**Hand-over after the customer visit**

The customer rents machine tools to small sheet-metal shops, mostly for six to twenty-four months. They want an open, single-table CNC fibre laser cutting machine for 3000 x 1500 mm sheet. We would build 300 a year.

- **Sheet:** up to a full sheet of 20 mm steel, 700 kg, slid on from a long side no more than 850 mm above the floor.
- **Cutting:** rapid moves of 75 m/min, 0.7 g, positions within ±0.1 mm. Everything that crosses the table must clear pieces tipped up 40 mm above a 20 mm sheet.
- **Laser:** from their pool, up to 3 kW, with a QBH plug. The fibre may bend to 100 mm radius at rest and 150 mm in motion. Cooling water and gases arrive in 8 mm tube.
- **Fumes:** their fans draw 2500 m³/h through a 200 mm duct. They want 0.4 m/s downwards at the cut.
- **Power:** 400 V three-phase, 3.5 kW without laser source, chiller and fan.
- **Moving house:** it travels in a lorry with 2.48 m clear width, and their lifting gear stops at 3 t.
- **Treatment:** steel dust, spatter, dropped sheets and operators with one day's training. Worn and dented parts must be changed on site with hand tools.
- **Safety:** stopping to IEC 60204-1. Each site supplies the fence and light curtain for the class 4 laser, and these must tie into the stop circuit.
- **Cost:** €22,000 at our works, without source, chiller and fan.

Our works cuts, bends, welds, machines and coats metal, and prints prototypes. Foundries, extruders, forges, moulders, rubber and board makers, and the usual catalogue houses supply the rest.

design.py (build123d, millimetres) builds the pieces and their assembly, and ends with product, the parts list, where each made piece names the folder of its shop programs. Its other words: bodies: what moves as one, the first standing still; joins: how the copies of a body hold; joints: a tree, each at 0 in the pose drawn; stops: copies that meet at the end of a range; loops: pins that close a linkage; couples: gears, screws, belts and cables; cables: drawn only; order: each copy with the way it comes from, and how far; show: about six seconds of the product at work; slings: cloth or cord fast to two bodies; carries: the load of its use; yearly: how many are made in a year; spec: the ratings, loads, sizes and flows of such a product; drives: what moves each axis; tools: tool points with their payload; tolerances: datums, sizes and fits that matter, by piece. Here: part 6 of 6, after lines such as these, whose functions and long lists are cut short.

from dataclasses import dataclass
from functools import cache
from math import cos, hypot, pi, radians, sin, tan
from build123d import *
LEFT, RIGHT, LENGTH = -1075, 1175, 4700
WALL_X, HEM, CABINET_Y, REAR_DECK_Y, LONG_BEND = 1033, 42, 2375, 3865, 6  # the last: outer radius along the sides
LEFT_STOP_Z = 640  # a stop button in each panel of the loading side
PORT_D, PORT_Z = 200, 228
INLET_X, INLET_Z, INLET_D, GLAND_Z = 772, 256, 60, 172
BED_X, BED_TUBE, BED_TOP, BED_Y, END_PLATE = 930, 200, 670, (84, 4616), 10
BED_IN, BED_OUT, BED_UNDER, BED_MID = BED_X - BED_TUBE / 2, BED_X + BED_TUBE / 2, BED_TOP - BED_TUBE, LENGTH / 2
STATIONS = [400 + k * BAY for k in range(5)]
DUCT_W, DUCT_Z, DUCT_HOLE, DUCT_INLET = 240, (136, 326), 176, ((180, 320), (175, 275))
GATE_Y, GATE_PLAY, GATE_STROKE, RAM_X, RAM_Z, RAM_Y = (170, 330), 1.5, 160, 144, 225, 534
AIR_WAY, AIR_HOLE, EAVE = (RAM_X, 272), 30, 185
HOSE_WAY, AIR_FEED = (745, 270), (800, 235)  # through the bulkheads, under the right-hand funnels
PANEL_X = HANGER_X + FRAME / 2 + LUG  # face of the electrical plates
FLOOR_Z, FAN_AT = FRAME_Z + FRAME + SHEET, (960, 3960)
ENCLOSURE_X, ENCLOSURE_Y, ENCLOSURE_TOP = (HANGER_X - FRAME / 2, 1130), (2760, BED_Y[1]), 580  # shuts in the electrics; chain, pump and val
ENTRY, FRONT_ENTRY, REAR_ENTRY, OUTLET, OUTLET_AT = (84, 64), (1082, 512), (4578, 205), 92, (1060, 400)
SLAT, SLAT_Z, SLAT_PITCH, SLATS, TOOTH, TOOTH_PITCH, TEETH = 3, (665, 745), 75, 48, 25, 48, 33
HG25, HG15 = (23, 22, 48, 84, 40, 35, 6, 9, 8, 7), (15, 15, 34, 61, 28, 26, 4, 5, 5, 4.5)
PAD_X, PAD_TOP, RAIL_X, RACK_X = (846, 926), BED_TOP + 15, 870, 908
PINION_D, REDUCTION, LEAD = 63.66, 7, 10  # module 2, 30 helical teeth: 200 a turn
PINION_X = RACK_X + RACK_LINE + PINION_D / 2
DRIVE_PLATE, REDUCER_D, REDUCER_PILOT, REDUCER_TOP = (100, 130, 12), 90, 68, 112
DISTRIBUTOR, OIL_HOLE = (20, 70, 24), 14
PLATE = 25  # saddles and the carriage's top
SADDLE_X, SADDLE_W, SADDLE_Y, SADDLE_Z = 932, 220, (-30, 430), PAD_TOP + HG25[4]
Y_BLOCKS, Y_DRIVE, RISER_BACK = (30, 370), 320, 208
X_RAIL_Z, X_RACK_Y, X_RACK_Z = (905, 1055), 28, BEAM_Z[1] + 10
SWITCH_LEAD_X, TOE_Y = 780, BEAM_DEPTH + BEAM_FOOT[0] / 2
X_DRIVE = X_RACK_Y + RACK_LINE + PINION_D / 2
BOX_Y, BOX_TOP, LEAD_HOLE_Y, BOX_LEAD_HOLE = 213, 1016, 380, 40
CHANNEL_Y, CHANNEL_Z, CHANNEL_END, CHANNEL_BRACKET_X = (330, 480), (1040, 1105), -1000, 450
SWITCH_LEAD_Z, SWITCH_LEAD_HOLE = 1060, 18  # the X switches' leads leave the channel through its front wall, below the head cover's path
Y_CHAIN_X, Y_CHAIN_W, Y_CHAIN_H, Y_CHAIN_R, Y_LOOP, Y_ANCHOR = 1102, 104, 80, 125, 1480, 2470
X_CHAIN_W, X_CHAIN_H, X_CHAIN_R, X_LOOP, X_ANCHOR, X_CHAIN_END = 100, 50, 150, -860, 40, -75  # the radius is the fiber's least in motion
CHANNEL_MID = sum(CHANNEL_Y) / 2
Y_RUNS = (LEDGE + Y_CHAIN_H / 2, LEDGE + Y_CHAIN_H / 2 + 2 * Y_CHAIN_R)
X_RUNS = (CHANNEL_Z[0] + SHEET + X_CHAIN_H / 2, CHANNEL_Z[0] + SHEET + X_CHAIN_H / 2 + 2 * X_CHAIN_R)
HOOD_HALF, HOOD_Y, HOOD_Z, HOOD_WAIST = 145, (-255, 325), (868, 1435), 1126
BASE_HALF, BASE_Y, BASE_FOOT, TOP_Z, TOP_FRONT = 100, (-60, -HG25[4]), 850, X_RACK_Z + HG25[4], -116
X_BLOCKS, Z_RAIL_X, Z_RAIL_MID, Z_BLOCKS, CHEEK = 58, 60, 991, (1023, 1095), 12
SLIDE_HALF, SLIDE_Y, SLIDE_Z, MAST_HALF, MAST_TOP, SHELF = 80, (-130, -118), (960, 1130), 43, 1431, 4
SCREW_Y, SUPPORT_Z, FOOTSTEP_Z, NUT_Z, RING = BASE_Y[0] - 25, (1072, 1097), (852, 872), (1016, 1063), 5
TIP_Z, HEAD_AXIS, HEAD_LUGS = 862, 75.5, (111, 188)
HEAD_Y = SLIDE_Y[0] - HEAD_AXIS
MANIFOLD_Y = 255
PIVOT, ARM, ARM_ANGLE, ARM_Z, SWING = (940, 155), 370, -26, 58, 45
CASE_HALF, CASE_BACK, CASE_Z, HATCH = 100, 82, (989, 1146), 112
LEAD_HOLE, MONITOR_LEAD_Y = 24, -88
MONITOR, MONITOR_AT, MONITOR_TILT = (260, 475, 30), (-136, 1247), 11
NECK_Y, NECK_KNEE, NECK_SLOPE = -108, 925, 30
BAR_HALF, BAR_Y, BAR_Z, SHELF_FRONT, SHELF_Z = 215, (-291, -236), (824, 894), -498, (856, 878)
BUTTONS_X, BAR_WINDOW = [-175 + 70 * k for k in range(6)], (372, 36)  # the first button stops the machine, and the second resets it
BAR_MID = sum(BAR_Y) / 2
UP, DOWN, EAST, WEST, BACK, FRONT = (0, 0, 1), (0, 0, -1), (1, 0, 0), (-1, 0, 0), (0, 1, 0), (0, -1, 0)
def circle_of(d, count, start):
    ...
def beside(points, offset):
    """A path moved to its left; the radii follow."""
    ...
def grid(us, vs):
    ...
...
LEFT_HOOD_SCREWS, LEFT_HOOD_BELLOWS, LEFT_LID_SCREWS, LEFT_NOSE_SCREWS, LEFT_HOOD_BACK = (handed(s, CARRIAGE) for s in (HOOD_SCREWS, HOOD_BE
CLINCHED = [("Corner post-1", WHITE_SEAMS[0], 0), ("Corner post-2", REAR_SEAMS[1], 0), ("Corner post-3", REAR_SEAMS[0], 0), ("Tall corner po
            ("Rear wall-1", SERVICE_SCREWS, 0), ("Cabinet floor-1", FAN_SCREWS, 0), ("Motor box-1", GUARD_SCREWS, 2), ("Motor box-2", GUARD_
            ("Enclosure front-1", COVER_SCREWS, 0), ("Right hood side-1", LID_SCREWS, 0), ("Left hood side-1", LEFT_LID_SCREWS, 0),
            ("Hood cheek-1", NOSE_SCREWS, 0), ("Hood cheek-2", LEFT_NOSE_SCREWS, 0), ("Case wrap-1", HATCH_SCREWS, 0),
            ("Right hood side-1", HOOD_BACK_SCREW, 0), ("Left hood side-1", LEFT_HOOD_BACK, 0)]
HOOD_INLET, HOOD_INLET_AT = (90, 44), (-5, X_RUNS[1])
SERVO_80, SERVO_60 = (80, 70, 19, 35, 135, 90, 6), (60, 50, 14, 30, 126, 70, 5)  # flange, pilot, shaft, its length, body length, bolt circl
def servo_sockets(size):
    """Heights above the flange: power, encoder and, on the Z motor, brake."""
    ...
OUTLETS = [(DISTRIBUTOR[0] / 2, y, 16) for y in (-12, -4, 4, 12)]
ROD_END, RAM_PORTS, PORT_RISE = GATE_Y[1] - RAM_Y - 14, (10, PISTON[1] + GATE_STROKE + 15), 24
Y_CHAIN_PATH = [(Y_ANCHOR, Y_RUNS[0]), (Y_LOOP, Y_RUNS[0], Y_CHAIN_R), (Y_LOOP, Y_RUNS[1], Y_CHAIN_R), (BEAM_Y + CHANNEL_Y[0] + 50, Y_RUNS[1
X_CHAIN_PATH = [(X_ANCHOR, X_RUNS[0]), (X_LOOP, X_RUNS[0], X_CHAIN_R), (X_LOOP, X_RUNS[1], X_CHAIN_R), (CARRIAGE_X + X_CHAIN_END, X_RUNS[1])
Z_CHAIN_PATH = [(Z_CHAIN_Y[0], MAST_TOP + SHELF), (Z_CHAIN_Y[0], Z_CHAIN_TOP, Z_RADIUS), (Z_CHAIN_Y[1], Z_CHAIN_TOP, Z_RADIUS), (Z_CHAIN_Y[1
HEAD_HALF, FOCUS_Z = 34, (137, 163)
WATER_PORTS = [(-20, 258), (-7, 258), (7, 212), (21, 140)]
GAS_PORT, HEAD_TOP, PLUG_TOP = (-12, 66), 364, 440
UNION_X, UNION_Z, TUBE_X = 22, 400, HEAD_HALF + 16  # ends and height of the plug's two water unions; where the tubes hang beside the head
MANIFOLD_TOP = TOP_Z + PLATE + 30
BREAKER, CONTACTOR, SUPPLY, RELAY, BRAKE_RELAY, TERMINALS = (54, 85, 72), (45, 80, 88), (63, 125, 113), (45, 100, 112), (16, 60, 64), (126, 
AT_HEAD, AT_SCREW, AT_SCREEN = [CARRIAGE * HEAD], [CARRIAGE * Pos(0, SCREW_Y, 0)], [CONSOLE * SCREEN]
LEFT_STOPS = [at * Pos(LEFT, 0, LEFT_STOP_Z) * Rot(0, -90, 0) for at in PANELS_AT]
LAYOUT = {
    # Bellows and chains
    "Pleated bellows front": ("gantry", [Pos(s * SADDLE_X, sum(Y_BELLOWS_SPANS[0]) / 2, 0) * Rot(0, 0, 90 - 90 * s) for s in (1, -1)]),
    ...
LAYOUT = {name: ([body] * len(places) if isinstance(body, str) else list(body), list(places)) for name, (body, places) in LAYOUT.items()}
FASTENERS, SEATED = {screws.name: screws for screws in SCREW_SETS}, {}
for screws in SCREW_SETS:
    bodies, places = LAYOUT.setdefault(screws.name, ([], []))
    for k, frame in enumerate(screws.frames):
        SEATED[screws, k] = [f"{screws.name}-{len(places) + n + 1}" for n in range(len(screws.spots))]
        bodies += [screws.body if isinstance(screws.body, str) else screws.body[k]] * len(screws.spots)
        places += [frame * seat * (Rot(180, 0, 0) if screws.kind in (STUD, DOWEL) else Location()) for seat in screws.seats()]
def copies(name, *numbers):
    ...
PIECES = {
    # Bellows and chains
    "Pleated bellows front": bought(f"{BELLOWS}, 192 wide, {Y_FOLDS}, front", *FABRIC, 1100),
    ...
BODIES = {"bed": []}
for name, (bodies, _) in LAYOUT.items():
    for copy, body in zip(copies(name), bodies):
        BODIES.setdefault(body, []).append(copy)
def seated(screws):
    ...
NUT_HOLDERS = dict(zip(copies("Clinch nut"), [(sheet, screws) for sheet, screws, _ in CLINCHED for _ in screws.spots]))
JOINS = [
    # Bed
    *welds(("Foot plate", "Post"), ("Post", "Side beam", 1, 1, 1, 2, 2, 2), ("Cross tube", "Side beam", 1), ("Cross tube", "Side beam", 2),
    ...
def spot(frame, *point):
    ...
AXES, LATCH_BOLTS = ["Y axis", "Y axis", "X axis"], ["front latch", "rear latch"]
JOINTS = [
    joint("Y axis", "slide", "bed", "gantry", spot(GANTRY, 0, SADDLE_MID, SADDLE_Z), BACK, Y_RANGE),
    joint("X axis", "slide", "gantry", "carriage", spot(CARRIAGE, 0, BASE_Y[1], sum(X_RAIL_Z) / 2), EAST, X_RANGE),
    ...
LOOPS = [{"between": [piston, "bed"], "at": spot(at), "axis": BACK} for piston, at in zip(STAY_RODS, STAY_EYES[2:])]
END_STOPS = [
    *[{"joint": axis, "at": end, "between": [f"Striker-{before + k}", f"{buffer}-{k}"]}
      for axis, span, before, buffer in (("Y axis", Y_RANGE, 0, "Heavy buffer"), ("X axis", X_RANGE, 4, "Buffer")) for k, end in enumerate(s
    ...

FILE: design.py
COUPLES = [
    *[{"follows": pinion, "drive": axis, "ratio": hand * round(360 / (pi * PINION_D), 3), "between": [f"Pinion-{k}", bar], "unit": True}
      for k, (pinion, axis, hand, bar) in enumerate(zip(PINIONS, AXES, (1, -1, -1), copies("Y rack") + copies("X rack")), 1)],
    *[{"follows": rotor, "drive": pinion, "ratio": REDUCTION, "between": [f"Reducer input-{k}", f"Reducer output-{k}"], "unit": True} for k, (rotor, pinion) in enumerate(zip(ROTORS, PINIONS), 1)],
    {"follows": "z screw", "drive": "Z axis", "ratio": -360 / LEAD, "between": ["Ball screw-1", "Ball nut-1"], "unit": True},
]
# 2.39 N m through 7:1 at 95% on the pinion's radius gives 500 N; 1.27 N m on a lead of 10 at 90% gives 720 N; both peak at three times that.
POWER = [
    *[{"joint": axis, "by": [f"Servo motor-{k}", f"Servo rotor-{k}"], "rated": 500, "peak": 1500, "speed": 1430} for k, axis in enumerate(AXES, 1)],
    {"joint": "Z axis", "by": ["Z motor-1", "Z rotor-1"], "rated": 720, "peak": 2150, "speed": 500, "brake": True},
    {"joint": "focus", "by": ["Cutting head-1", "Focus carrier-1"], "rated": 20, "peak": 40, "speed": 100},
    *[{"joint": gate, "by": [f"Air cylinder-{k}", f"Piston rod-{k}"], "rated": 245, "peak": 290, "speed": 300} for k, gate in enumerate(GATES, 1)],
]
SLINGS = [*[[copy, "bed", "gantry"] for copy in copies("Pleated bellows front") + copies("Pleated bellows rear") + copies("Enclosed cable chain Y")],
          *[[f"{name}-1", "gantry", "carriage"] for name in ("Pleated bellows right", "Pleated bellows left", "Enclosed cable chain X")], ["Enclosed cable chain Z-1", "carriage", "slide"]]

# ---------------------------------------------------------------- tolerances

# The ground rails and racks are ordered with their holes in a zone of 0.6; with this one for the threads under them, each M6 screw stays within its hole of 7.
TAP_POSITION = 0.3


def tap_positions(screws, frames):
    """The threads under a rail or a rack."""
    return [{"at": spot(at, x, y, -screws.through / 2), "d": screws.d, "position": TAP_POSITION} for at in frames for x, y, _ in screws.spots]


TOLERANCES = {
    "Beam": {"general": "ISO 2768-mK", "features": tap_positions(X_RAIL_SCREWS, X_RAILS) + tap_positions(X_RACK_SCREWS, [X_RACK_AT])},
    "together": [["Riser", "Beam"]],  # the beam is squared and bolted down first; then the dowel holes are reamed through both
}

# ---------------------------------------------------------------- order of assembly


def heading(frame, way):
    return tuple(round(v, 4) for v in Vector(spot(frame, *Vector(way) * 1000)).sub(Vector(spot(frame))) / 1000)


def put(what, way=UP, travel=400, then=None):
    """what is a piece's name, for all its copies, or a list of copies; then is a second move outward."""
    names = copies(what) if isinstance(what, str) else what
    return {"put": names, "path": [tuple(Vector(way) * travel), then]} if then else {"put": names, "from": way, "travel": travel}


def each(name, way, travel=200, numbers=()):
    """Copies that come from the same side of their own frames."""
    return [put([f"{name}-{n}"], heading(LAYOUT[name][1][n - 1], way), travel) for n in numbers or range(1, len(LAYOUT[name][1]) + 1)]


def fasten(*sets, only=None, travel=0):
    steps = []
    for screws in sets:
        ways = {}
        for k in range(len(screws.frames)) if only is None else only:
            ways.setdefault(heading(screws.frames[k], screws.way), []).extend(SEATED[screws, k])
        steps += [put(names, way, travel or screws.length + screws.sunk + 2) for way, names in ways.items()]
    return steps


def group(name, steps, way=UP, travel=400, then=None):
    return [{"group": name, "steps": steps}, put([f"@{name}"], way, travel, then)]


def unit(*names, n=1):
    return [f"{name}-{n}" for name in names]


def rack_drive(k):
    """On its saddle or on the carriage's top: the plate from below, the reducer from above, then pinion and motor."""
    n = k + 1
    return [put(unit("Drive plate", n=n), DOWN, 60), put(copies("Washer M8", *range(4 * k + 1, 4 * k + 5)), UP, 20), *fasten(MESH_SCREWS, only=[k]),
            put(unit("Oil distributor", n=n), UP, 40), *fasten(OIL_SCREWS, only=[k]), put(unit("Reducer", "Reducer output", "Reducer input", n=n), UP, 100), *fasten(REDUCER_SCREWS, only=[k]),
            put(unit("Pinion", n=n), DOWN, 40), put(unit("Pinion washer", n=n), DOWN, 30), *fasten(PINION_SCREWS, only=[k]), put(unit("Servo motor", "Servo rotor", n=n), UP, 60),
            *fasten(MOTOR_SCREWS, only=[k]), put(copies("Striker", 2 * n - 1, 2 * n), DOWN, 40), *fasten(STRIKER_SCREWS, only=[2 * k, 2 * k + 1])]


def end_stops(screws, numbers, buffer="Buffer"):
    return [put(copies("Stop bracket", *numbers), UP, 100), put(f"{buffer} block", UP, 100), *fasten(screws), put(copies("Limit switch", *numbers), UP, 100),
            *fasten(SWITCH_SCREWS, only=[n - 1 for n in numbers]), *each(buffer, BACK, 90), *each(f"{buffer} nut", UP, 60)]


def swivel(n):
    return [*group(f"swivel {n}", [put(unit("Swivel housing", n=n)), put(unit("Swivel bush", n=n), DOWN, 30), put(unit("Swivel bush", n=n + 2), UP, 30)], UP, 150), *fasten(SWIVEL_SCREWS, only=[n - 1])]


def press_nuts(sheet):
    return [put([nut for nut, held in NUT_HOLDERS.items() if held == (sheet, screws)], heading(screws.frames[k], -Vector(screws.way)), 20) for holder, screws, k in CLINCHED if holder == sheet]


def with_nuts(sheet, *way):
    """A sheet that comes with its clinch nuts pressed in."""
    return group(sheet.lower(), [put([sheet]), *press_nuts(sheet)], *way)


def corner(post, cap):
    """The post gets its clinch nuts and its cap on the bench."""
    return group(post.lower(), [put([post]), *press_nuts(post), put(copies("Corner cap", cap), UP, 50)], FRONT if cap in (1, 4) else BACK, 100)


def riser(n):
    """Its dowels are pressed in on the bench, so that the press doesn't bear on the guide blocks."""
    return group(f"riser {n}", [put(unit("Riser", n=n)), *fasten(RISER_PINS, only=[n - 1])])


OUTWARD, TO_OPERATOR, FROM_SCREEN = heading(CONSOLE, EAST), heading(CONSOLE, FRONT), heading(AT_SCREEN[0], FRONT)
INWARD = heading(CONSOLE, WEST)
THROUGH_HATCH = [(0, 0, 20), tuple(Vector(TO_OPERATOR) * NECK_Y), (0, 0, 200)]  # the neck's grommet goes in once the box is welded and coated
BED_STEPS = [
    put("Foot plate"), put("Post"), put("Tie"), put("Post bulkhead", UP, 500), put("Bulkhead", UP, 500), put("Tray runner", DOWN, 40), put("Tray rail", WEST, 2200), put("Tray stop", EAST),
    put("Gate runner"), put("Gate"), put("Duct"), put("Cylinder bracket"), put("Duct roof"), put("Duct blank", FRONT), put("Exhaust pipe", BACK), put("Chute"), put("Funnel"),
    put("Side beam"), put("Cross tube"), put("Rail pad"), put("Short rail pad"), put("Edge tube"), put("Bed end plate"), put("Top rail"), put("Outrigger", EAST), put(["Skirt rail-1"], WEST), put(["Skirt rail-2"], EAST),
    put("Front skirt rail", FRONT), put("Rear skirt rail", BACK), *with_nuts("Cabinet floor-1", UP, 10, (400, 0, 0)), put(unit("Enclosure back", "Entry back"), EAST), put("Hanger", EAST),
    put(unit("Enclosure end", "Outlet end"), EAST), *with_nuts("Enclosure front-1", EAST), put("Chain anchor", EAST), put("Console bracket", UP, 100, (400, 0, 0)),
    *each("Foot nut", EAST), put("Levelling foot", DOWN, 90), put(copies("Air grommet") + copies("Hose grommet") + copies("Outlet filter"), BACK, 30), *each("Cable entry", UP, 30),
    *[step for n in range(1, len(GATES) + 1) for step in group(f"ram {n}", [
        put(unit("Air cylinder", "Piston rod", n=n)), put(unit("Cylinder nut", n=n), FRONT, 250), put(unit("Rod nut", n=n), FRONT, 30), put(unit("Rod nut", n=n + len(GATES)), FRONT, 30)], EAST, 80, (0, 0, 600))],
    *[step for n, tray in enumerate(TRAY_BODIES, 1) for step in group(tray, [put(unit("Scrap tray", n=n)), put(unit("Tray handle", n=n), WEST, 50)], WEST, 2200)],
]
ELECTRIC_STEPS = [
    put("Cabinet fan", UP, 60, (300, 0, 0)), put(seated(FAN_SCREWS), UP, 60, (300, 0, 0)),
    *group("pump plate", [put("Pump plate"), put(unit("Valve island", "Oil pump"), EAST), *fasten(*CONTROL_SCREWS[2:])], EAST),
    *group("control plate", [put("Control plate"), put("Standoff", WEST, 20), put("Interface board", EAST), *fasten(BOARD_SCREWS),
                             put(unit("Control computer", "Height controller"), EAST), *fasten(*CONTROL_SCREWS[:2])], EAST),
    *group("power plate", [put("Power plate"), put("Mounting rail", EAST), *fasten(DIN_SCREWS), put(copies("Servo drive") + copies("Line filter"), EAST), *fasten(DRIVE_SCREWS, FILTER_SCREWS),
                           put(unit("Main breaker", "Safety relay", "Power supply", "Brake relay") + copies("Contactor") + copies("Terminal row"), EAST)], EAST),
    *fasten(PLATE_SCREWS), put(["Earth lug-1"], EAST), *fasten(BED_EARTH), put("Cover gasket", EAST), put("Enclosure cover", EAST), *fasten(COVER_SCREWS),
]
CARRIAGE_STEPS = [
    put("Carriage base"), put(copies("Guide block", 5, 6, 7, 8), BACK), *fasten(BASE_SCREWS), put("Z rail", FRONT), *fasten(Z_RAIL_SCREWS), put("Z block", UP, 200),
    *group("switch cheek", [put(["Carriage cheek-2"]), put(copies("Limit switch", 7, 8), WEST), *fasten(SWITCH_SCREWS, only=[6, 7])], FRONT), put(["Carriage cheek-1"], FRONT), *fasten(CHEEK_SCREWS),
    *group("ball screw", [put(unit("Ball screw", "Ball nut")), put("Nut bracket", DOWN, 200), *fasten(NUT_SCREWS), put(["Z buffer-1"], DOWN), put(["Z buffer-2"]), put("Floating support", DOWN),
                          put("Fixed support"), put("Support nut"), put("Coupling")], FRONT),
    *fasten(SUPPORT_SCREWS), put("Carriage top"), *fasten(TOP_SCREWS, CHEEK_TOP_SCREWS), put(unit("Z motor", "Z rotor")), *fasten(Z_MOTOR_SCREWS), *rack_drive(2),
    put("Gas manifold"), *fasten(MANIFOLD_SCREWS), put("Slide spacer", FRONT), put("Slide", FRONT), *fasten(SLIDE_SCREWS, BRACKET_SCREWS), put("Chain shelf"), *fasten(SHELF_SCREWS),
    put("Height amplifier", FRONT), *fasten(AMPLIFIER_SCREWS), put(["Earth lug-2"], FRONT), *fasten(SLIDE_EARTH),
    put(unit("Cutting head", "Focus carrier", "Ceramic ring", "Nozzle", "Fiber socket", "Fiber plug") + copies("Head glass") + copies("Push elbow"), FRONT), *fasten(HEAD_SCREWS),
]
GANTRY_STEPS = [
    put("Y rail"), *fasten(Y_RAIL_SCREWS), put("Y rack"), *fasten(Y_RACK_SCREWS, Y_RACK_PINS), put(copies("Guide block", 1, 3), FRONT, 1700, (0, 0, 200)), put(copies("Guide block", 2, 4), BACK, 1700, (0, 0, 200)),
    put("Stop shim", UP, 100), *end_stops(Y_STOP_SCREWS, (1, 2, 3, 4), "Heavy buffer"), *group("right saddle", [put("Right saddle"), *rack_drive(0)]), *group("left saddle", [put("Left saddle"), *rack_drive(1)]), *fasten(SADDLE_SCREWS, LEFT_SADDLE_SCREWS),
    put(copies("Pleated bellows front") + copies("Pleated bellows rear")), *fasten(Y_BELLOWS_SCREWS),
    *riser(1), *riser(2), *fasten(RISER_SCREWS), put("Beam"), *fasten(BEAM_SCREWS, BEAM_PINS), put("X rail", FRONT), *fasten(X_RAIL_SCREWS), put("X rack"), *fasten(X_RACK_SCREWS, X_RACK_PINS),
    *group("carriage", CARRIAGE_STEPS, WEST, 1000), *end_stops(X_STOP_SCREWS, (5, 6)), put("Right end plate", EAST), put("Left end plate", WEST), *fasten(END_SCREWS, LEFT_END_SCREWS),
    *with_nuts("Right hood side-1", EAST, 30, (0, 0, 700)), *with_nuts("Left hood side-1", WEST, 30, (0, 0, 700)), *fasten(HOOD_SCREWS, LEFT_HOOD_SCREWS),
    *group("chain stand", [put("Chain stand"), put("Enclosed cable chain Z"), put(copies("Nut M4", 11, 12), FRONT, 25, (0, 0, -200)), *fasten(Z_CHAIN_FOOT),
                           put("Hood grommet", BACK, 20), put("Chain perch", BACK), *fasten(PERCH_SCREWS)]),
    *fasten(STAND_SCREWS, HOOD_BACK_SCREW, LEFT_HOOD_BACK), {"put": seated(Z_CHAIN_HEAD), "path": [(0, 0, -20), (85, 0, 0), (0, -200, 0)]}, *each("Hood lid", EAST), *fasten(LID_SCREWS, LEFT_LID_SCREWS),
    *group("hood nose", [put("Hood front"), put(seated(NOSE_STUDS), FRONT, 20), *with_nuts("Hood cheek-1", BACK, 40), *with_nuts("Hood cheek-2", BACK, 40),
                         put(copies("Nut M4", *range(1, 7)), BACK, 20), put("Hood plaque", FRONT)], FRONT),
    *fasten(NOSE_SCREWS, LEFT_NOSE_SCREWS), put(unit("Pleated bellows right", "Pleated bellows left")),
    put(copies("Nut M4", 13, 14, 17, 18), FRONT, 40), put(copies("Nut M4", 15, 16, 19, 20), BACK, 40),
    *fasten(HOOD_BELLOWS_SCREWS, LEFT_HOOD_BELLOWS, END_BELLOWS_SCREWS, LEFT_END_BELLOWS), put("Right end cover", EAST), put("Left end cover", WEST), *fasten(END_COVER_SCREWS, LEFT_END_COVER),
    *[step for n, out, inward in ((1, EAST, WEST), (2, WEST, EAST)) for step in (
        *group(f"motor box {n}", [put(unit("Motor box", n=n)), *press_nuts(f"Motor box-{n}"), put(unit("Motor box side", n=n), out), put(unit("Hatch bar", n=n), inward), put(unit("Lead grommet", n=n), UP, 20)]),
        put(unit("Motor hatch", n=n), inward, 8, (0, 400, 0)))],
    *fasten(BOX_INNER_SCREWS, LEFT_BOX_INNER, BOX_HATCH_SCREWS, LEFT_BOX_HATCH, BOX_FRONT_SCREW, LEFT_BOX_OUTER),
    *group("chain duct", [put("Chain channel"), put("Channel bracket", DOWN), put("Spout plate", DOWN), put("Spout front", FRONT), put("Spout back", BACK), put("Spout bar", EAST),
                          put("Spout wrap", EAST), *fasten(WRAP_SCREWS), put(copies("Lead grommet", 3, 4), UP, 20), put("Channel grommet", FRONT, 20)], BACK, 500),
    *fasten(CHANNEL_SCREWS, SPOUT_SCREWS), {"put": copies("Enclosed cable chain X"), "in_place": "threaded"}, put(copies("Nut M5", 3, 4), EAST, 200), *fasten(X_CHAIN_FOOT, X_CHAIN_HEAD),
    *each("Right guard", FRONT), *each("Left guard", FRONT), *fasten(GUARD_SCREWS),
]
CLADDING_STEPS = [
    put("Rear deck", UP), *fasten(DECK_SCREWS, DECK_BACK_SCREWS),
    *group("table", [put("Table side"), put("Table cross"), put(copies("Comb") + copies("Inner comb"))]), *fasten(TABLE_SCREWS, travel=100), put("Slat"),
    *group("rear wall", [put("Rear wall"), *press_nuts("Rear wall-1"), *corner("Corner post-2", 2), *corner("Corner post-3", 3), *fasten(*REAR_SEAMS), put("Service plate", BACK), *fasten(SERVICE_SCREWS),
                         put(copies("Bulkhead fitting") + unit("Mains gland", "Fiber grommet"), BACK), put(copies("Fitting nut") + copies("Gland nut"), FRONT)], BACK),
    *fasten(REAR_TOP, REAR_UNDER),
    *[step for n in (1, 2) for step in group(f"left panel {n}", [put(unit("Left panel", n=n)), put(unit("Stop button", n=n + 1), WEST, 50), put(unit("Button nut", n=n), EAST, 50)], WEST)],
    *fasten(LEFT_TOP, LEFT_UNDER), *group("side panel", [put("Side panel"), put("Side wall"), put("Side stripe", WEST)], EAST),
    *group("cabinet side", [put("Cabinet side"), put(copies("Chain guide") + copies("Latch keeper") + copies("Door stop") + copies("Stay lug", 3, 4), WEST),
                            *group("door", [put("Door"), put(copies("Door rib") + copies("Stay lug", 1, 2), WEST), put(seated(LATCH_STUDS) + seated(DOOR_EARTH), EAST, 20)], EAST),
                            put(copies("Hinge base") + copies("Hinge leaf"), WEST), put(copies("Latch") + copies("Latch bolt"), WEST), put(copies("Nut M4", *range(7, 11)), WEST),
                            *[put(unit("Door stay", "Stay rod", n=n) + copies("Stay pin", n, n + 2), BACK, 15, (-300, 0, 0)) for n in (1, 2)],
                            put(["Earth lug-3"], WEST), put(["Nut M5-5"], WEST)], EAST),
    *fasten(RIGHT_TOP, RIGHT_UNDER),
]
FRONT_STEPS = [
    *group("front wall", [put("White panel"), *corner("Corner post-1", 1),
                          put("Divider", FRONT), put("Divider cap"), put("Grey panel", FRONT), *corner("Tall corner post-1", 4), put("Ledge end", BACK), *fasten(*WHITE_SEAMS, *GREY_SEAMS, travel=100),
                          put("Front cap"), put("Front stripe", BACK), put("Badge drum", FRONT), *fasten(BADGE_SCREWS), put("Badge ring", FRONT), put("Badge disc", FRONT)], FRONT),
    *fasten(FRONT_TOP, FRONT_UNDER),
]
ARM_STEPS = [
    *swivel(1),
    *group("arm", [put("Arm tube"), put("Arm shoe", INWARD), put("Shoe cap", INWARD), put("Elbow foot", OUTWARD), put("Elbow wedge", OUTWARD), put("Elbow leg"), put(["Spindle-1"]),
                   *each("Stop lug", BACK, 30, [1])], DOWN, 200),
    put(["Friction washer-1"], UP, 40), put(["Spindle nut-1"], UP, 40),
]
CONSOLE_STEPS = [
    put("Console post", UP, 100), *group("post top", [put("Top sleeve"), put(["Spindle-2"]), *each("Stop lug", BACK, 30, [2])]), *fasten(POST_SCREWS, POST_BACK_SCREWS),
    *group("console", [put("Case floor"), *with_nuts("Case wrap-1"), put(["Case side-1"], OUTWARD), put(["Case side-2"], INWARD), put("Monitor plate", FROM_SCREEN), put("Neck", DOWN), put("Neck reach", DOWN),
                       put("Button bar", TO_OPERATOR), put(["Bar cap-1"], INWARD), put(["Bar cap-2"], OUTWARD), put("Keyboard tray", TO_OPERATOR), put("Tray fence"),
                       {"put": copies("Neck grommet"), "path": THROUGH_HATCH}, put("Monitor grommet", UP, 20), *swivel(2), put(copies("Push button") + copies("Stop button", 1)), put("Bar cover", DOWN, 50), *fasten(BAR_SCREWS)], UP, 150),
    put(["Friction washer-2"], UP, 100), put(["Spindle nut-2"], UP, 100), put("Case hatch", UP, 50), *fasten(HATCH_SCREWS),
    put(unit("Monitor", "Monitor tape", "Monitor glass", "Monitor back"), FROM_SCREEN, 100), *fasten(VESA_SCREWS),
]
ORDER = [*BED_STEPS, *ELECTRIC_STEPS, *ARM_STEPS, *CLADDING_STEPS, *GANTRY_STEPS, {"put": copies("Enclosed cable chain Y"), "in_place": "threaded"},
         {"put": copies("Nut M5", 1, 2), "path": [(0, 40, 0), (0, 0, 255), (-100, 0, 0), (0, 0, 200)]}, *fasten(Y_CHAIN_FOOT, Y_CHAIN_HEAD), *FRONT_STEPS, *CONSOLE_STEPS]

# ---------------------------------------------------------------- cables, hoses and the fiber

# Supply rails
# 400 V three-phase, 20 A, with neutral and earth, from a lockable wall isolator: rear gland, five supply terminals of the first terminal row, main breaker, line filter; all in 4 mm2.
# The laser source, chiller and extraction fan stand apart, on their own supplies.
# 230 V: filter, two contactors in series, in 4 mm2 to the first terminal row, with a 10 A fuse for each of the four servo drives, which are spread over the phases and give 17 A peak.
# Neutral, 4 mm2 and not switched: from its supply terminal through the filter's fourth line to the power supply, and to the drives' neutral terminals beside their fuses.
# 24 V, 10 A: DIN power supply behind the filter, second terminal row with a fuse for each branch. 6.3 A and 0.75 mm2: PC with monitor, focus motor and proportional valve.
# 4 A each: height controller, safety relay with the interface board and the drives' inputs, Z brake (0.3 A), and cabinet fan.
# Earth: from its supply terminal through the mounting rail to the first row's earth terminals, and on to the drives and to a lug each on bed, door and slide; the motors' earth cores bond gantry and carriage.
# The sheet is earthed through bare slats and combs and the table's screws.
# Drives 1 and 2: right and left Y motors, through the Y chain. Drive 3: X motor, and drive 4: Z motor, through the Y and X chains.
# Each drive's own braking resistor, of 50 ohm and 50 W, takes what its axis gives back as it stops.
# Each motor has a 4 x 1.5 mm2 power cable and an encoder cable to its drive; the PC's bus links the drives. Drive 4 switches the brake relay, which feeds the Z brake through a 2 x 0.75 mm2 cable of its own.
# Interface board: eight limit switches in; the two gas valves, four gate valves and oil pump out. Height controller: nozzle sensor through its preamplifier.
# PC: focus motor through all three chains; proportional gas valve through two; monitor and four push buttons through the two hollow spindles; laser source through the rear grommet.
# Three stop buttons in series, one on the console and two on the loading side, break both channels of the safety relay. Its instant contacts open the laser's interlock, shut the gas and call the
# drives' quick stop, which takes 0.11 s from full speed. After 0.5 s its delayed contacts drop safe torque off and the two contactors, and the Z brake closes: stop category 1 of IEC 60204-1.
# If the mains fail, the drives' dynamic brakes short the motors. The console's reset button has its own pair to the relay, in series with the mirror contacts of both contactors.
# The machine is open, and its laser class 4: the fence and light curtain that its site needs go into the same two channels.
# Rear unions: cooling water out and back, and oxygen and nitrogen in braided PTFE hose for 40 bar. Shop air of 6 bar for the gates comes through the rear grommet.
# The water runs in series through the fiber's plug and the head's two jackets.
# Water, gas, air, oil and the fiber stay outside the electrical enclosure. All lines are tied to the combs of the chains' end links.
# The pump oils the Y and X blocks; racks, Z blocks and ball nut are greased by hand.
POWER_LEAD, SIGNAL_LEAD, SMALL_LEAD, MAINS = (9, "#e2672a rubber"), (6, "#3f8f46 rubber"), (4, "black rubber"), (16, "black rubber")
FEEDER, NEUTRAL, WATER_LINK = (12, "black rubber"), (4, "blue rubber"), (6, "blue plastic")
EARTH, FIBER_BEND = (4, "#9ac43a rubber"), 105  # the fiber's least radius is 100 at rest and 150 in motion
FIBER, WATER, GAS, AIR, OIL, WIRE = (10, "yellow rubber"), (8, "blue plastic"), (8, "black plastic"), (6, "#5aa0dc plastic"), (4, "white plastic"), (6, "dark grey rubber")
LANE, TRUNK_Z, DROP_X, RISER_Y, MOUTH_Y, SKIRT_WAY = 11, FLOOR_Z + 40, 1040, 2850, 2600, 1065
FITTING_END, OUTSIDE, CROSSING_Z = LENGTH - 19, LENGTH + 40, 440


def on(body, frame, *corners):
    """Corners (x, y, z) or (x, y, z, radius) of a cable's way."""
    return [(body, Vector(spot(frame, *corner[:3])), corner[3:]) for corner in corners]


def on_bed(*corners):
    return on("bed", Location(), *corners)


def cable(kind, *legs, bend=0):
    """Straight between the corners, and round them at their own radius, at bend or at 3.3 diameters; two bends share a short run."""
    corners = [corner for leg in legs for corner in leg]
    runs = [b[1] - a[1] for a, b in zip(corners, corners[1:])]
    halves = [0, *[radians(a.get_angle(b)) / 2 for a, b in zip(runs, runs[1:])], 0]
    needs = [(radius[0] if radius else bend or 3.3 * kind[0]) * tan(half) for (_, _, radius), half in zip(corners, halves)]
    through = [(*corners[0][:2], runs[0])]
    for k, (body, at, _) in enumerate(corners[1:-1], 1):
        a, b, half = runs[k - 1].normalized(), runs[k].normalized(), halves[k]
        if half > 0.01:
            reach = needs[k] * min(1, runs[k - 1].length / (needs[k - 1] + needs[k]), runs[k].length / (needs[k] + needs[k + 1]))
            middle = [(body, at + (b - a).normalized() * (reach * tan(half / 2)), a + b)] * (reach > 60)
            through += [(body, at - a * reach, a), *middle, (body, at + b * reach, b)]
    through.append((*corners[-1][:2], runs[-1]))
    kept = [point for point, following in zip(through, through[1:]) if (following[1] - point[1]).length > 1] + through[-1:]
    return {"d": kind[0], "finish": kind[1], "through": [[body, [round(v, 1) for v in at], [round(v, 3) for v in way.normalized()]] for body, at, way in kept]}


def trunk(lane, start, end):
    """Along the enclosure's floor. A lane is a column and a row of the bundle."""
    return on_bed(*[(FRONT_ENTRY[0] + lane[0] * LANE, y, TRUNK_Z + lane[1] * LANE) for y in (start, end)])


def leave(source, lane):
    """Along the floor, up, and out through the front entry."""
    x, v = FRONT_ENTRY[0] + lane[0] * LANE, lane[1] * LANE
    return source + trunk(lane, max(level(source) - 100, RISER_Y + 80), RISER_Y + v) + on_bed(*[(x, y, FRONT_ENTRY[1] - v) for y in (RISER_Y + v, ENCLOSURE_Y[0] - 60)])


def enter(y, z):
    """In through the rear entry; y and z are measured from its middle."""
    return on_bed(*[(x, REAR_ENTRY[0] + y, REAR_ENTRY[1] + z) for x in (BED_IN - 15, DROP_X - 60)])


def socket(at, case, count, k, dy=0):
    return spot(at, case[2] + 10, dy, (k - (count - 1) / 2) * case[1] / count)


def terminal(name, size, upper, dy=0, n=0):
    return spot(LAYOUT[name][1][n], 0.7 * size[2], dy, (0.375 if upper else -0.375) * size[1])


def drop(at):
    """Out of a socket that faces the door."""
    return on_bed(at, (max(at[0] + 40, DROP_X), *at[1:]))


def from_board(name):
    """Out of a terminal at the board's lower or upper edge."""
    along, side = BOARD_PLUGS[name]
    x, y, z = spot(BOARD_AT, along, side * BOARD[1] / 2, 5)
    return on_bed((x, y, z), (x, y, z + 30 * side), (DROP_X, y, z + 30 * side))


def hose(k):
    """From a rear union, through the bulkheads under the funnels, and up ahead of the enclosure."""
    (x, z), (a, b), y = FITTINGS[k], circle_of(30, 4, 45)[k], ENCLOSURE_Y[0] - 65 + 9 * k
    way, low, out = HOSE_WAY[0] + a, HOSE_WAY[1] + b, ENCLOSURE_X[1]
    return on_bed((x, FITTING_END, z), (x, 4500, z), (way, 4100, low), (way, y, low), (out, y, low), (out, y, Y_RUNS[0]))


def from_source(dx, dz, y, z):
    """From the rear grommet to the rear entry."""
    return on_bed((INLET_X + dx, OUTSIDE, INLET_Z + dz), (INLET_X + dx, REAR_ENTRY[0] + y, INLET_Z + dz)) + enter(y, z)


def level(leg):
    return leg[-1][1].Y


def link(kind, source, target, lane):
    return cable(kind, source, trunk(lane, level(source), level(target)), target[::-1])


def patch(kind, a, b):
    out = max(a[0], b[0], PANEL_X + SUPPLY[2]) + 4 * kind[0]
    return cable(kind, on_bed(a, (out, *a[1:]), (out, *b[1:]), b))


def in_y_chain(u, v):
    low, high = [(Y_CHAIN_X + u, *corner) for corner in beside(Y_CHAIN_PATH, v)[1:-1]]
    return on_bed((Y_CHAIN_X + u, MOUTH_Y, Y_RUNS[0] - v), low) + on("gantry", Location(), high)

def in_x_chain(u, v):
    """Round the loop, and round again to the inlet of the head cover."""
    low, high = [(c[0], CHANNEL_MID + u, *c[1:]) for c in beside(X_CHAIN_PATH, -v)[1:-1]]
    x = HOOD_INLET_AT[0] + u
    return on("gantry", GANTRY, low) + on("carriage", GANTRY, high) + in_hood((x, CHANNEL_MID + u, X_RUNS[1] - v, x - X_CHAIN_END))


def to_gantry(kind, source, lane, *legs):
    """Through the Y chain, into the spout."""
    u, v = lane[0] * LANE, lane[1] * LANE
    way = source if kind in (WATER, GAS, OIL) else leave(source, lane)
    return cable(kind, way, in_y_chain(u, v), on("gantry", GANTRY, (Y_CHAIN_X + u, CHANNEL_MID + 35 - v, Y_RUNS[1] + v)), *legs)


def to_saddle(kind, source, lane, side, k, *corners):
    """Along the channel's front wall and down into a motor box; the corners are those of the right side."""
    y, z = (CHANNEL_Y[0] + 13, LEAD_HOLE_Y - 10)[side > 0], CHANNEL_Z[1] - 15 - 10 * k
    x, hole = side * (SADDLE_X + 8 * (k - 1)), corners[0][1]
    return to_gantry(kind, source, lane, on("gantry", GANTRY, (Y_CHAIN_X + lane[0] * LANE, y, z), *[(x + 100, y, z)] * (side < 0), (x, hole, z), (x, hole, corners[0][2]),
                                            *[(side * c[0], *c[1:]) for c in corners]))


def to_carriage(kind, source, lane, *legs):
    """On through the X chain, into the head cover."""
    u, v = lane[0] * LANE, lane[1] * LANE
    return to_gantry(kind, source, lane, on("gantry", GANTRY, (Y_CHAIN_X + u, CHANNEL_MID + u, X_RUNS[0] + v)), in_x_chain(u, v),
                     in_hood((HOOD_INLET_AT[0] + u, HOOD_Y[1] - 26, X_RUNS[1] - v)), *legs)


def in_hood(*corners):
    return on("carriage", CARRIAGE, *corners)


def to_head(x, *corners, out=2 * LANE, fall=MAST_TOP - 25):
    """Up through the chain stand, over the Z chain and down in front of the slide."""
    foot, back, front, head = [(x, *corner) for corner in beside(Z_CHAIN_PATH[::-1], -out)]
    return in_hood((*foot[:2], X_RUNS[1]), back) + on("slide", CARRIAGE, front, (*head[:2], fall), *corners)


def fiber():
    """It has the outermost lane of each chain, and rolls at 153, 150 and 168."""
    u, v, (way, low), turn = 35, 28, HOSE_WAY, ENCLOSURE_Y[0] - 25
    x, back, top = Y_CHAIN_X + u, CHANNEL_Y[1] - 14, Y_RUNS[1] + v + 2 * FIBER_BEND
    return cable(FIBER, on_bed((INLET_X, OUTSIDE, INLET_Z), (INLET_X, 4500, INLET_Z), (way, 4100, low), (way, turn, low), (x, turn, low), (x, turn, Y_RUNS[0] - v)), in_y_chain(u, v)[1:],
                 on("gantry", GANTRY, (x, back, Y_RUNS[1] + v), (x, back, top), (800, back, top), (400, CHANNEL_MID + u, X_RUNS[0])), in_x_chain(u, 0),
                 to_head(HOOD_INLET_AT[0] + u, (0, HEAD_Y, 1358), (0, HEAD_Y, TIP_Z + PLUG_TOP), out=13, fall=1430), bend=FIBER_BEND)


def to_port(port, x, *detour):
    y, z = HEAD_Y + port[0], TIP_Z + port[1] + 26
    return to_head(x, *[(dx, y, dz) for dx, dz in detour or [(TUBE_X, 1260)]], (TUBE_X, y, z))


def to_console(source, k, *legs):
    """Past the posts, down the lower spindle, along the arm and up the post."""
    (a, b), z, low = circle_of(12, 4, 45)[k], 255 + 7 * k, FLOOR_Z + 4 + 7 * k
    way = on_bed((SKIRT_WAY, 2540, low), (SKIRT_WAY, 330, low), (SKIRT_WAY, PIVOT[1] + b, z), spot(CONSOLE, a - ARM, b, z))
    return cable(WIRE, leave(source, (3, k - 2)), way, on("arm", CONSOLE, (a - ARM, b, ARM_Z + a), (a, b, ARM_Z + a, 30)), on("console", CONSOLE, (a, b, CASE_Z[1] - 32)), *legs)


def to_button(k, foot):
    """Down the neck and along the bar's floor."""
    (a, b), x, z = circle_of(8, 3, 90)[k], BUTTONS_X[k], BAR_Z[0] + 8
    y = BAR_MID + 7 * (k - 1)
    return on("console", CONSOLE, (a, NECK_Y + b, CASE_Z[1] - 55), (a, NECK_Y + b, NECK_KNEE - b), (a, y, z), (x, y, z), (x, y, foot))


def to_y_switch(k, side, end):
    """Along the side beam's top to the rear, and down between beam and deck."""
    at, dy, z = SWITCH_SCREWS.frames[k].position, 8 + 4 * k, BED_TOP + 3
    out, inner, y = side * (BED_X + 53 + 4 * end), side * (BED_IN - 15), REAR_ENTRY[0] + dy
    across = [(inner, y, CROSSING_Z), (-inner, y, CROSSING_Z)] * (side < 0)
    way = on_bed((at.X + side * 9, at.Y, at.Z + 5), (out, at.Y, at.Z + 5), (out, at.Y + 60, z), (out, y, z), (inner, y, z), *across)
    return link(SMALL_LEAD, from_board(f"switch {k + 1}"), way + enter(dy, 30), (k - 1, 3))


def under_stop(k, dy):
    """From a stop button of the loading side, behind its panel."""
    x, y, z = spot(LEFT_STOPS[k], -10, 0, -30)
    return on_bed((x, y + dy, z), (x, y + dy, z - 30))


def air_way(n):
    """From the rear bay forward under the funnels, to the valve island."""
    u, v = AIR_LANES[n]
    x, y, z = AIR_FEED[0] + u, ENCLOSURE_Y[0] - 70 - u, AIR_FEED[1] + v
    return on_bed((x, REAR_DECK_Y + u, z), (x, y, z), (DROP_X + v, y, z))


def to_gate(k, port):
    """Round the last bulkhead, under the rear deck; from there the eave covers it all the way to its elbow."""
    n = 2 * k + port
    (u, v), y, z = AIR_LANES[n], STATIONS[k] + RAM_Y + RAM_PORTS[port] + 14, RAM_Z + PORT_RISE
    x, high = AIR_WAY[0] - u, AIR_WAY[1] + v
    return cable(AIR, drop(socket(VALVES_AT, VALVE_CASE, 2, port, 10 * k - 15)), air_way(n)[::-1], on_bed((x, REAR_DECK_Y + u, high), (x, y + 35, high), (RAM_X, y + 12, z), (RAM_X, y, z)))


def drive_socket(n, k):
    return socket(SERVO_DRIVES[n], DRIVE_CASE, 5, k)


def pc_socket(k, dy):
    return drop(socket(PC_AT, PC_CASE, 4, k, dy))


def rail_24(k):
    return terminal("Terminal row", TERMINALS, True, 7 * k + 3.5, 1)


def relay_pole(upper, k):
    return terminal("Safety relay", RELAY, upper, 7.5 * (k - 2.5))


def valve_port(k):
    return drop(spot(VALVES_AT, VALVE_CASE[2], 45, 12 * k))


def pump_port(k):
    return drop(spot(PUMP_AT, PUMP_CASE[2], 15 * k, 50))


def oil_line(k):
    return pump_port(k) + on_bed((Y_CHAIN_X, MOUTH_Y + 30 + 6 * k, BED_UNDER))


def to_block(n, outlet, frame, hole, end):
    """From a distributor, down through a hole in its plate, to the end of a guide block."""
    start = on(DRIVE_BODIES[n], DISTRIBUTORS[n], OUTLETS[outlet])
    return cable(OIL, start, on(DRIVE_BODIES[n], frame, (*hole, start[0][1].Z), (*hole, end[2]), end))


def rail_230(upper, k):
    """The first terminal row: the drives' fuses and neutrals from -9, earths from 0, and from 3 the supply's earth, neutral and three phases."""
    return terminal("Terminal row", TERMINALS, upper, 7 * k + 3.5)


def earth_terminal(k):
    return drop(rail_230(False, k))


def filter_socket(k, dy=0):
    return socket(FILTER_AT, FILTER_CASE, 2, k, dy)


def servo_leads(size):
    """Kind, and height above the flange, of each of a motor's sockets."""
    return zip((POWER_LEAD, SIGNAL_LEAD, WIRE), servo_sockets(size))


SOCKET_80, SOCKET_60, MOTOR_FOOT = SERVO_80[0] / 2 + 14, SERVO_60[0] / 2 + 14, SADDLE_Z + REDUCER_TOP
AIR_LANES = grid((-6, 0, 6), (-6, 0, 6))
Z_SOURCES = [drive_socket(3, 0), drive_socket(3, 1), terminal("Brake relay", BRAKE_RELAY, False, 4)]
SERVO_CABLES = [
    *[to_saddle(kind, drop(drive_socket(n, k)), (k - 1, 2 * side), side, k, (840, LEAD_HOLE_Y + 6 - 16 * k, MOTOR_FOOT + z), (840, Y_DRIVE, MOTOR_FOOT + z), (PINION_X - SOCKET_80, Y_DRIVE, MOTOR_FOOT + z))
      for n, side in enumerate((1, -1)) for k, (kind, z) in enumerate(servo_leads(SERVO_80))],
    *[to_carriage(kind, drop(drive_socket(2, k)), (1, -k), in_hood(*[(x, y, TOP_Z + REDUCER_TOP + z) for x, y in ((70, 130), (70, -20), (0, -20), (0, X_DRIVE - SOCKET_80))]))
      for k, (kind, z) in enumerate(servo_leads(SERVO_80))],
    *[to_carriage(kind, drop(Z_SOURCES[k]), (0, k - 1), in_hood(*[(x, y, TOP_Z + PLATE + z) for x, y in ((-85, 120), (-85, SCREW_Y), (-SOCKET_60, SCREW_Y))]))
      for k, (kind, z) in enumerate(servo_leads(SERVO_60))],
]
HEAD_CABLES = [
    fiber(),
    to_carriage(WATER, hose(0), (2, 0), to_head(0, *[(-x, HEAD_Y, TIP_Z + z) for x, z in ((TUBE_X, PLUG_TOP + 20), (TUBE_X, UNION_Z), (UNION_X, UNION_Z))])),
    to_carriage(WATER, hose(1), (2, -1), to_port(WATER_PORTS[3], 9)),
    cable(WATER_LINK, on("slide", AT_HEAD[0], (UNION_X, 0, UNION_Z), (TUBE_X, 0, UNION_Z), *[(TUBE_X, WATER_PORTS[0][0], WATER_PORTS[0][1] + z) for z in (70, 26)])),
    cable(WATER_LINK, on("slide", AT_HEAD[0], *[(HEAD_HALF + x, WATER_PORTS[k][0], WATER_PORTS[k][1] + z) for k, x, z in ((1, 16, 26), (1, 16, 60), (1, 60, 60), (2, 60, 55), (2, 16, 55), (2, 16, 26))])),
    *[to_carriage(GAS, hose(k + 2), (2 - k, 1), in_hood(*[(66, MANIFOLD_Y + y, MANIFOLD_TOP + z) for z in (110, 0)])) for k, y in enumerate((16, -16))],
    cable(GAS, in_hood((-36, MANIFOLD_Y, MANIFOLD_TOP + 80), (-36, MANIFOLD_Y, MANIFOLD_TOP + 110)), to_port(GAS_PORT, 18, (78, 1270), (78, 1060), (TUBE_X, 1000))),
    to_carriage(WIRE, pc_socket(0, -10), (-2, -1), to_head(-10, (49, HEAD_Y + 57, 1230), (49, HEAD_Y + 57, TIP_Z + 314))),
    to_carriage(WIRE, drop(socket(HEIGHT_AT, HEIGHT_CASE, 3, 0)), (-2, 0), to_head(-20, (-60, SLIDE_Y[0] - 9, 1200), (-60, SLIDE_Y[0] - 9, 1126))),
    cable(SMALL_LEAD, on("slide", CARRIAGE, (-68, SLIDE_Y[0] - 9, 1066), (-68, SLIDE_Y[0] - 9, 1020), (-90, HEAD_Y, TIP_Z + 58), (-54, HEAD_Y, TIP_Z + 58))),
    to_carriage(SMALL_LEAD, from_board("gas"), (-2, 1), in_hood((45, MANIFOLD_Y, MANIFOLD_TOP + 60), (45, MANIFOLD_Y, MANIFOLD_TOP + 34))),
    to_carriage(SMALL_LEAD, pc_socket(2, 0), (-3, 0), in_hood(*[(-36, MANIFOLD_Y + y, MANIFOLD_TOP + 60) for y in (44, 24)])),
    to_carriage(EARTH, earth_terminal(2), (-3, -1), to_head(-28, *[(x, y - 2, z + dz) for x, y, z in SLIDE_EARTH.spots for dz in (60, 5)])),
]
SWITCH_CABLES = [
    *[to_y_switch(k, side, end) for k, (side, end) in enumerate(grid((1, -1), (0, 1)))],
    *[to_gantry(SMALL_LEAD, from_board(f"switch {k + 5}"), (1, 2 * s), on("gantry", GANTRY, (Y_CHAIN_X + LANE, y, SWITCH_LEAD_Z), (x, y, SWITCH_LEAD_Z),
                                                           (x, 240, SWITCH_LEAD_Z), (x, 240, 830), (x, TOE_Y, 830), (x, TOE_Y, at.Z + 5), (at.X, TOE_Y - 40, at.Z + 5), (at.X, X_DRIVE + 9, at.Z + 5)))
      for k, s in enumerate((-1, 1)) for x, y, at in [(s * SWITCH_LEAD_X, CHANNEL_Y[0] + 13 - 4 * k, (X_STOPS[k] * Y_SWITCH_AT).position)]],
    *[to_carriage(SMALL_LEAD, from_board(f"switch {k + 7}"), (-1, -k), in_hood((84, 200, 1200 + 8 * k), (84, -146 + 6 * k, 1200 + 8 * k), (84, -146 + 6 * k, at.position.Z), (84, at.position.Y - 9, at.position.Z)))
      for k, at in enumerate(Z_SWITCHES)],
]
OIL_AND_AIR = [
    *[to_saddle(OIL, oil_line(side), (-2, 2 * side), side, 2, (SADDLE_X + x, LEAD_HOLE_Y + 10, z + 40), (SADDLE_X + x, y, z + 40), (SADDLE_X + x, y, z))
      for side in (1, -1) for x, y, z in [spot(Y_OIL_AT, 0, 0, DISTRIBUTOR[2])]],
    to_carriage(OIL, oil_line(0), (-1, 1), in_hood((100, 200, 1290), *[spot(X_OIL_AT, 0, 0, DISTRIBUTOR[2] + z) for z in (40, 0)])),
    *[to_block(n, (1, 2)[::side][k], GANTRY, (side * RAIL_X, Y_OIL_WAY[1] + 3 * s), (side * RAIL_X, y - s * HG25[3] / 2, SADDLE_Z - 9))
      for n, side in enumerate((1, -1)) for k, (s, y) in enumerate(zip((-1, 1), Y_BLOCKS))],
    *[to_block(2, k, CARRIAGE, (2.2 * s, X_OIL_WAY[1] + dy), (s * (X_BLOCKS - HG25[3] / 2), X_OIL_WAY[1] + dy, z)) for k, ((z, dy), s) in enumerate(grid(zip(X_RAIL_Z, (2.2, -2.2)), (1, -1)))],
    *[to_gate(k, port) for k, port in grid(range(len(GATES)), (0, 1))],
    cable(AIR, on_bed((INLET_X - 15, OUTSIDE, INLET_Z), (INLET_X - 15, 4500, INLET_Z)), air_way(-1), valve_port(-1)[::-1]),
]
BUTTON_FOOT = BAR_Z[1] - 38
CONSOLE_CABLES = [
    to_console(pc_socket(1, 10), 0, on("console", CONSOLE, (0, MONITOR_LEAD_Y, CASE_Z[1] - 32), (0, MONITOR_LEAD_Y, CASE_Z[1] + 45)), on("console", AT_SCREEN[0], (90, MONITOR[2] + 50, -40), (90, MONITOR[2], -40))),
    to_console(drop(relay_pole(False, 0)), 1, to_button(0, BUTTON_FOOT - 4)),  # stop
    to_console(drop(relay_pole(False, 1)), 2, to_button(1, BUTTON_FOOT)),  # reset
    to_console(pc_socket(1, -10), 3, to_button(2, BUTTON_FOOT)),
    *[cable((2, colour), on("console", CONSOLE, *[(x, BAR_MID + y, z) for x, z in ((a + 3, BUTTON_FOOT), (a + 3, BUTTON_FOOT - 12), (b - 3, BUTTON_FOOT - 12), (b - 3, BUTTON_FOOT))]))
      for colour, y in (("blue rubber", 5), ("brown rubber", -5)) for a, b in zip(BUTTONS_X[2:], BUTTONS_X[3:])],  # the 24 V common, and the loom of the signal cores
]
MAINS_IN, FILTER_OUT = spot(Pos(rail_230(False, 5)), 0, 0, -2), filter_socket(0)
MAINS_WAY, STOP_WAY = (REAR_ENTRY[0] + 14, REAR_ENTRY[1] - 25), REAR_ENTRY[0] + 2
CABINET_CABLES = [
    cable(MAINS, on_bed((INLET_X, LENGTH + 60, GLAND_Z), (INLET_X, MAINS_WAY[0], GLAND_Z), (DROP_X, *MAINS_WAY), (DROP_X, *MAINS_IN[1:]), MAINS_IN)),
    patch(FEEDER, rail_230(True, 6), terminal("Main breaker", BREAKER, False)),
    patch(FEEDER, terminal("Main breaker", BREAKER, True), filter_socket(1)),
    patch(FEEDER, FILTER_OUT, terminal("Contactor", CONTACTOR, True)),
    patch(FEEDER, terminal("Contactor", CONTACTOR, False), terminal("Contactor", CONTACTOR, True, n=1)),
    patch(FEEDER, terminal("Contactor", CONTACTOR, False, n=1), rail_230(False, -5)),
    patch(NEUTRAL, rail_230(True, 4), filter_socket(1, -14)),
    patch(NEUTRAL, filter_socket(0, -14), rail_230(False, -8)),
    *[patch(WIRE, terminal("Terminal row", TERMINALS, True, 14 * n - 59.5), drive_socket(n, 3)) for n in range(4)],
    *[patch(SIGNAL_LEAD, drive_socket(n, k), drive_socket(n + 1, k)) for n, k in grid(range(3), (2, 4))],  # the bus; and 24 V, quick stop and safe torque off
    patch(SIGNAL_LEAD, relay_pole(True, 3), drive_socket(3, 4)),
    patch(WIRE, FILTER_OUT, terminal("Power supply", SUPPLY, False)),
    patch(WIRE, terminal("Power supply", SUPPLY, True), rail_24(8)),
    patch(SMALL_LEAD, rail_24(-2), relay_pole(True, 5)),
    *[patch(SMALL_LEAD, relay_pole(True, n), terminal("Contactor", CONTACTOR, True, -17, n)) for n in (0, 1)],
    *[patch(SMALL_LEAD, relay_pole(True, 2), terminal("Contactor", CONTACTOR, False, 17, n)) for n in (0, 1)],  # the mirror contacts
    patch(SMALL_LEAD, rail_24(2), terminal("Brake relay", BRAKE_RELAY, True, 4)),
    patch(SMALL_LEAD, drive_socket(3, 4), terminal("Brake relay", BRAKE_RELAY, True, -4)),
    cable(SMALL_LEAD, drop(rail_24(-4)), on_bed(*[(x, FAN_AT[1] + y, FLOOR_Z + 20) for x, y in ((DROP_X, 200), (DROP_X, 42), (FAN_AT[0] + 60, 42))])),
    cable(EARTH, earth_terminal(0), on_bed(*[(x + dx, y, z + dz) for x, y, z in BED_EARTH.spots for dx, dz in ((10, -240), (2, -60), (2, -5))])),
    cable(EARTH, leave(earth_terminal(1), (3, 2)), *[on_bed((x - 80, y + 30, z - 45)) + on("door", Location(), (x - 20, y, z - 50), (x - 5, y, z - 5)) for x, y, z in DOOR_EARTH.spots]),
    link(WIRE, drop(rail_24(-6)), pc_socket(3, 0), (3, 3)),
    link(SMALL_LEAD, drop(rail_24(-8)), drop(socket(HEIGHT_AT, HEIGHT_CASE, 3, 2)), (3, 4)),
    link(SMALL_LEAD, drop(relay_pole(False, 2)), from_board("supply"), (3, 5)),
    link(SMALL_LEAD, drop(relay_pole(False, 3)), from_source(0, 15, -22, 30), (0, 4)),  # the laser's interlock
    link(WIRE, drop(relay_pole(False, 4)), under_stop(1, 4) + on_bed(*[(x, STOP_WAY, z) for x, z in ((LEFT + 30, LEFT_STOP_Z - 40), (LEFT + 30, CROSSING_Z), (BED_IN - 15, CROSSING_Z))]) + enter(2, 15), (1, 4)),
    cable(WIRE, under_stop(1, -4), under_stop(0, 0)[::-1]),
    link(SIGNAL_LEAD, pc_socket(2, 10), drop(drive_socket(0, 2)), (2, 4)),
    link(SIGNAL_LEAD, pc_socket(0, 10), from_source(15, 0, -12, 5), (2, 5)),
    patch(WIRE, socket(PC_AT, PC_CASE, 4, 2, -10), spot(BOARD_AT, *HEADER_AT, 10)),
    patch(SIGNAL_LEAD, socket(PC_AT, PC_CASE, 4, 3, 14), socket(HEIGHT_AT, HEIGHT_CASE, 3, 1)),
    cable(SMALL_LEAD, leave(from_board("gates"), (2, 2)), valve_port(1)[::-1]),
    cable(SMALL_LEAD, leave(from_board("pump"), (2, -2)), pump_port(-3)[::-1]),
]
CABLES = SERVO_CABLES + HEAD_CABLES + SWITCH_CABLES + OIL_AND_AIR + CONSOLE_CABLES + CABINET_CABLES

product = {
    "name": "Fiber laser cutting machine",
    "yearly": 300,
    "pieces": PIECES,
    "bodies": BODIES,
    "joins": JOINS,
    "joints": JOINTS,
    "loops": LOOPS,
    "stops": END_STOPS,
    "couples": COUPLES,
    "drives": POWER,
    "slings": SLINGS,
    "tolerances": TOLERANCES,
    "tools": [{"on": "Nozzle-1", "at": spot(AT_HEAD[0]), "payload_kg": 2}],
    "carries": [{"on": copies("Slat", *range(7, SLATS + 1)), "newtons": 7000}],  # a full sheet of 20 steel
    "cables": CABLES,
    "order": ORDER,
    "show": [
        {"move": {"Y axis": 600, GATES[2]: GATE_STROKE}, "seconds": 0.8},
        {"move": {"X axis": 50, "Z axis": -114, "focus": -4}, "seconds": 0.5},
        {"move": {"X axis": 950}, "seconds": 1.3, "steady": True},
        {"move": {"Y axis": 1200, GATES[3]: GATE_STROKE, GATES[2]: 0}, "seconds": 0.9, "steady": True},
        {"move": {"X axis": 50}, "seconds": 1.3, "steady": True},
        {"move": {"Y axis": 600, GATES[3]: 0, GATES[2]: GATE_STROKE}, "seconds": 0.9, "steady": True},
        {"move": {"Z axis": 0, "focus": 0}, "seconds": 0.5},
    ],
    "spec": {"grams": 2430000, "volts": 400, "watts": 3500,
             "flows": [{"of": "air", "bar": 0.03, "in": [DUCT_W / 2 - 30, STATIONS[0] + sum(DUCT_INLET[0]) / 2, PORT_Z], "out": [0, LENGTH - 30, PORT_Z], "open": {GATES[0]: GATE_STROKE}, "bore": 100}]},
}
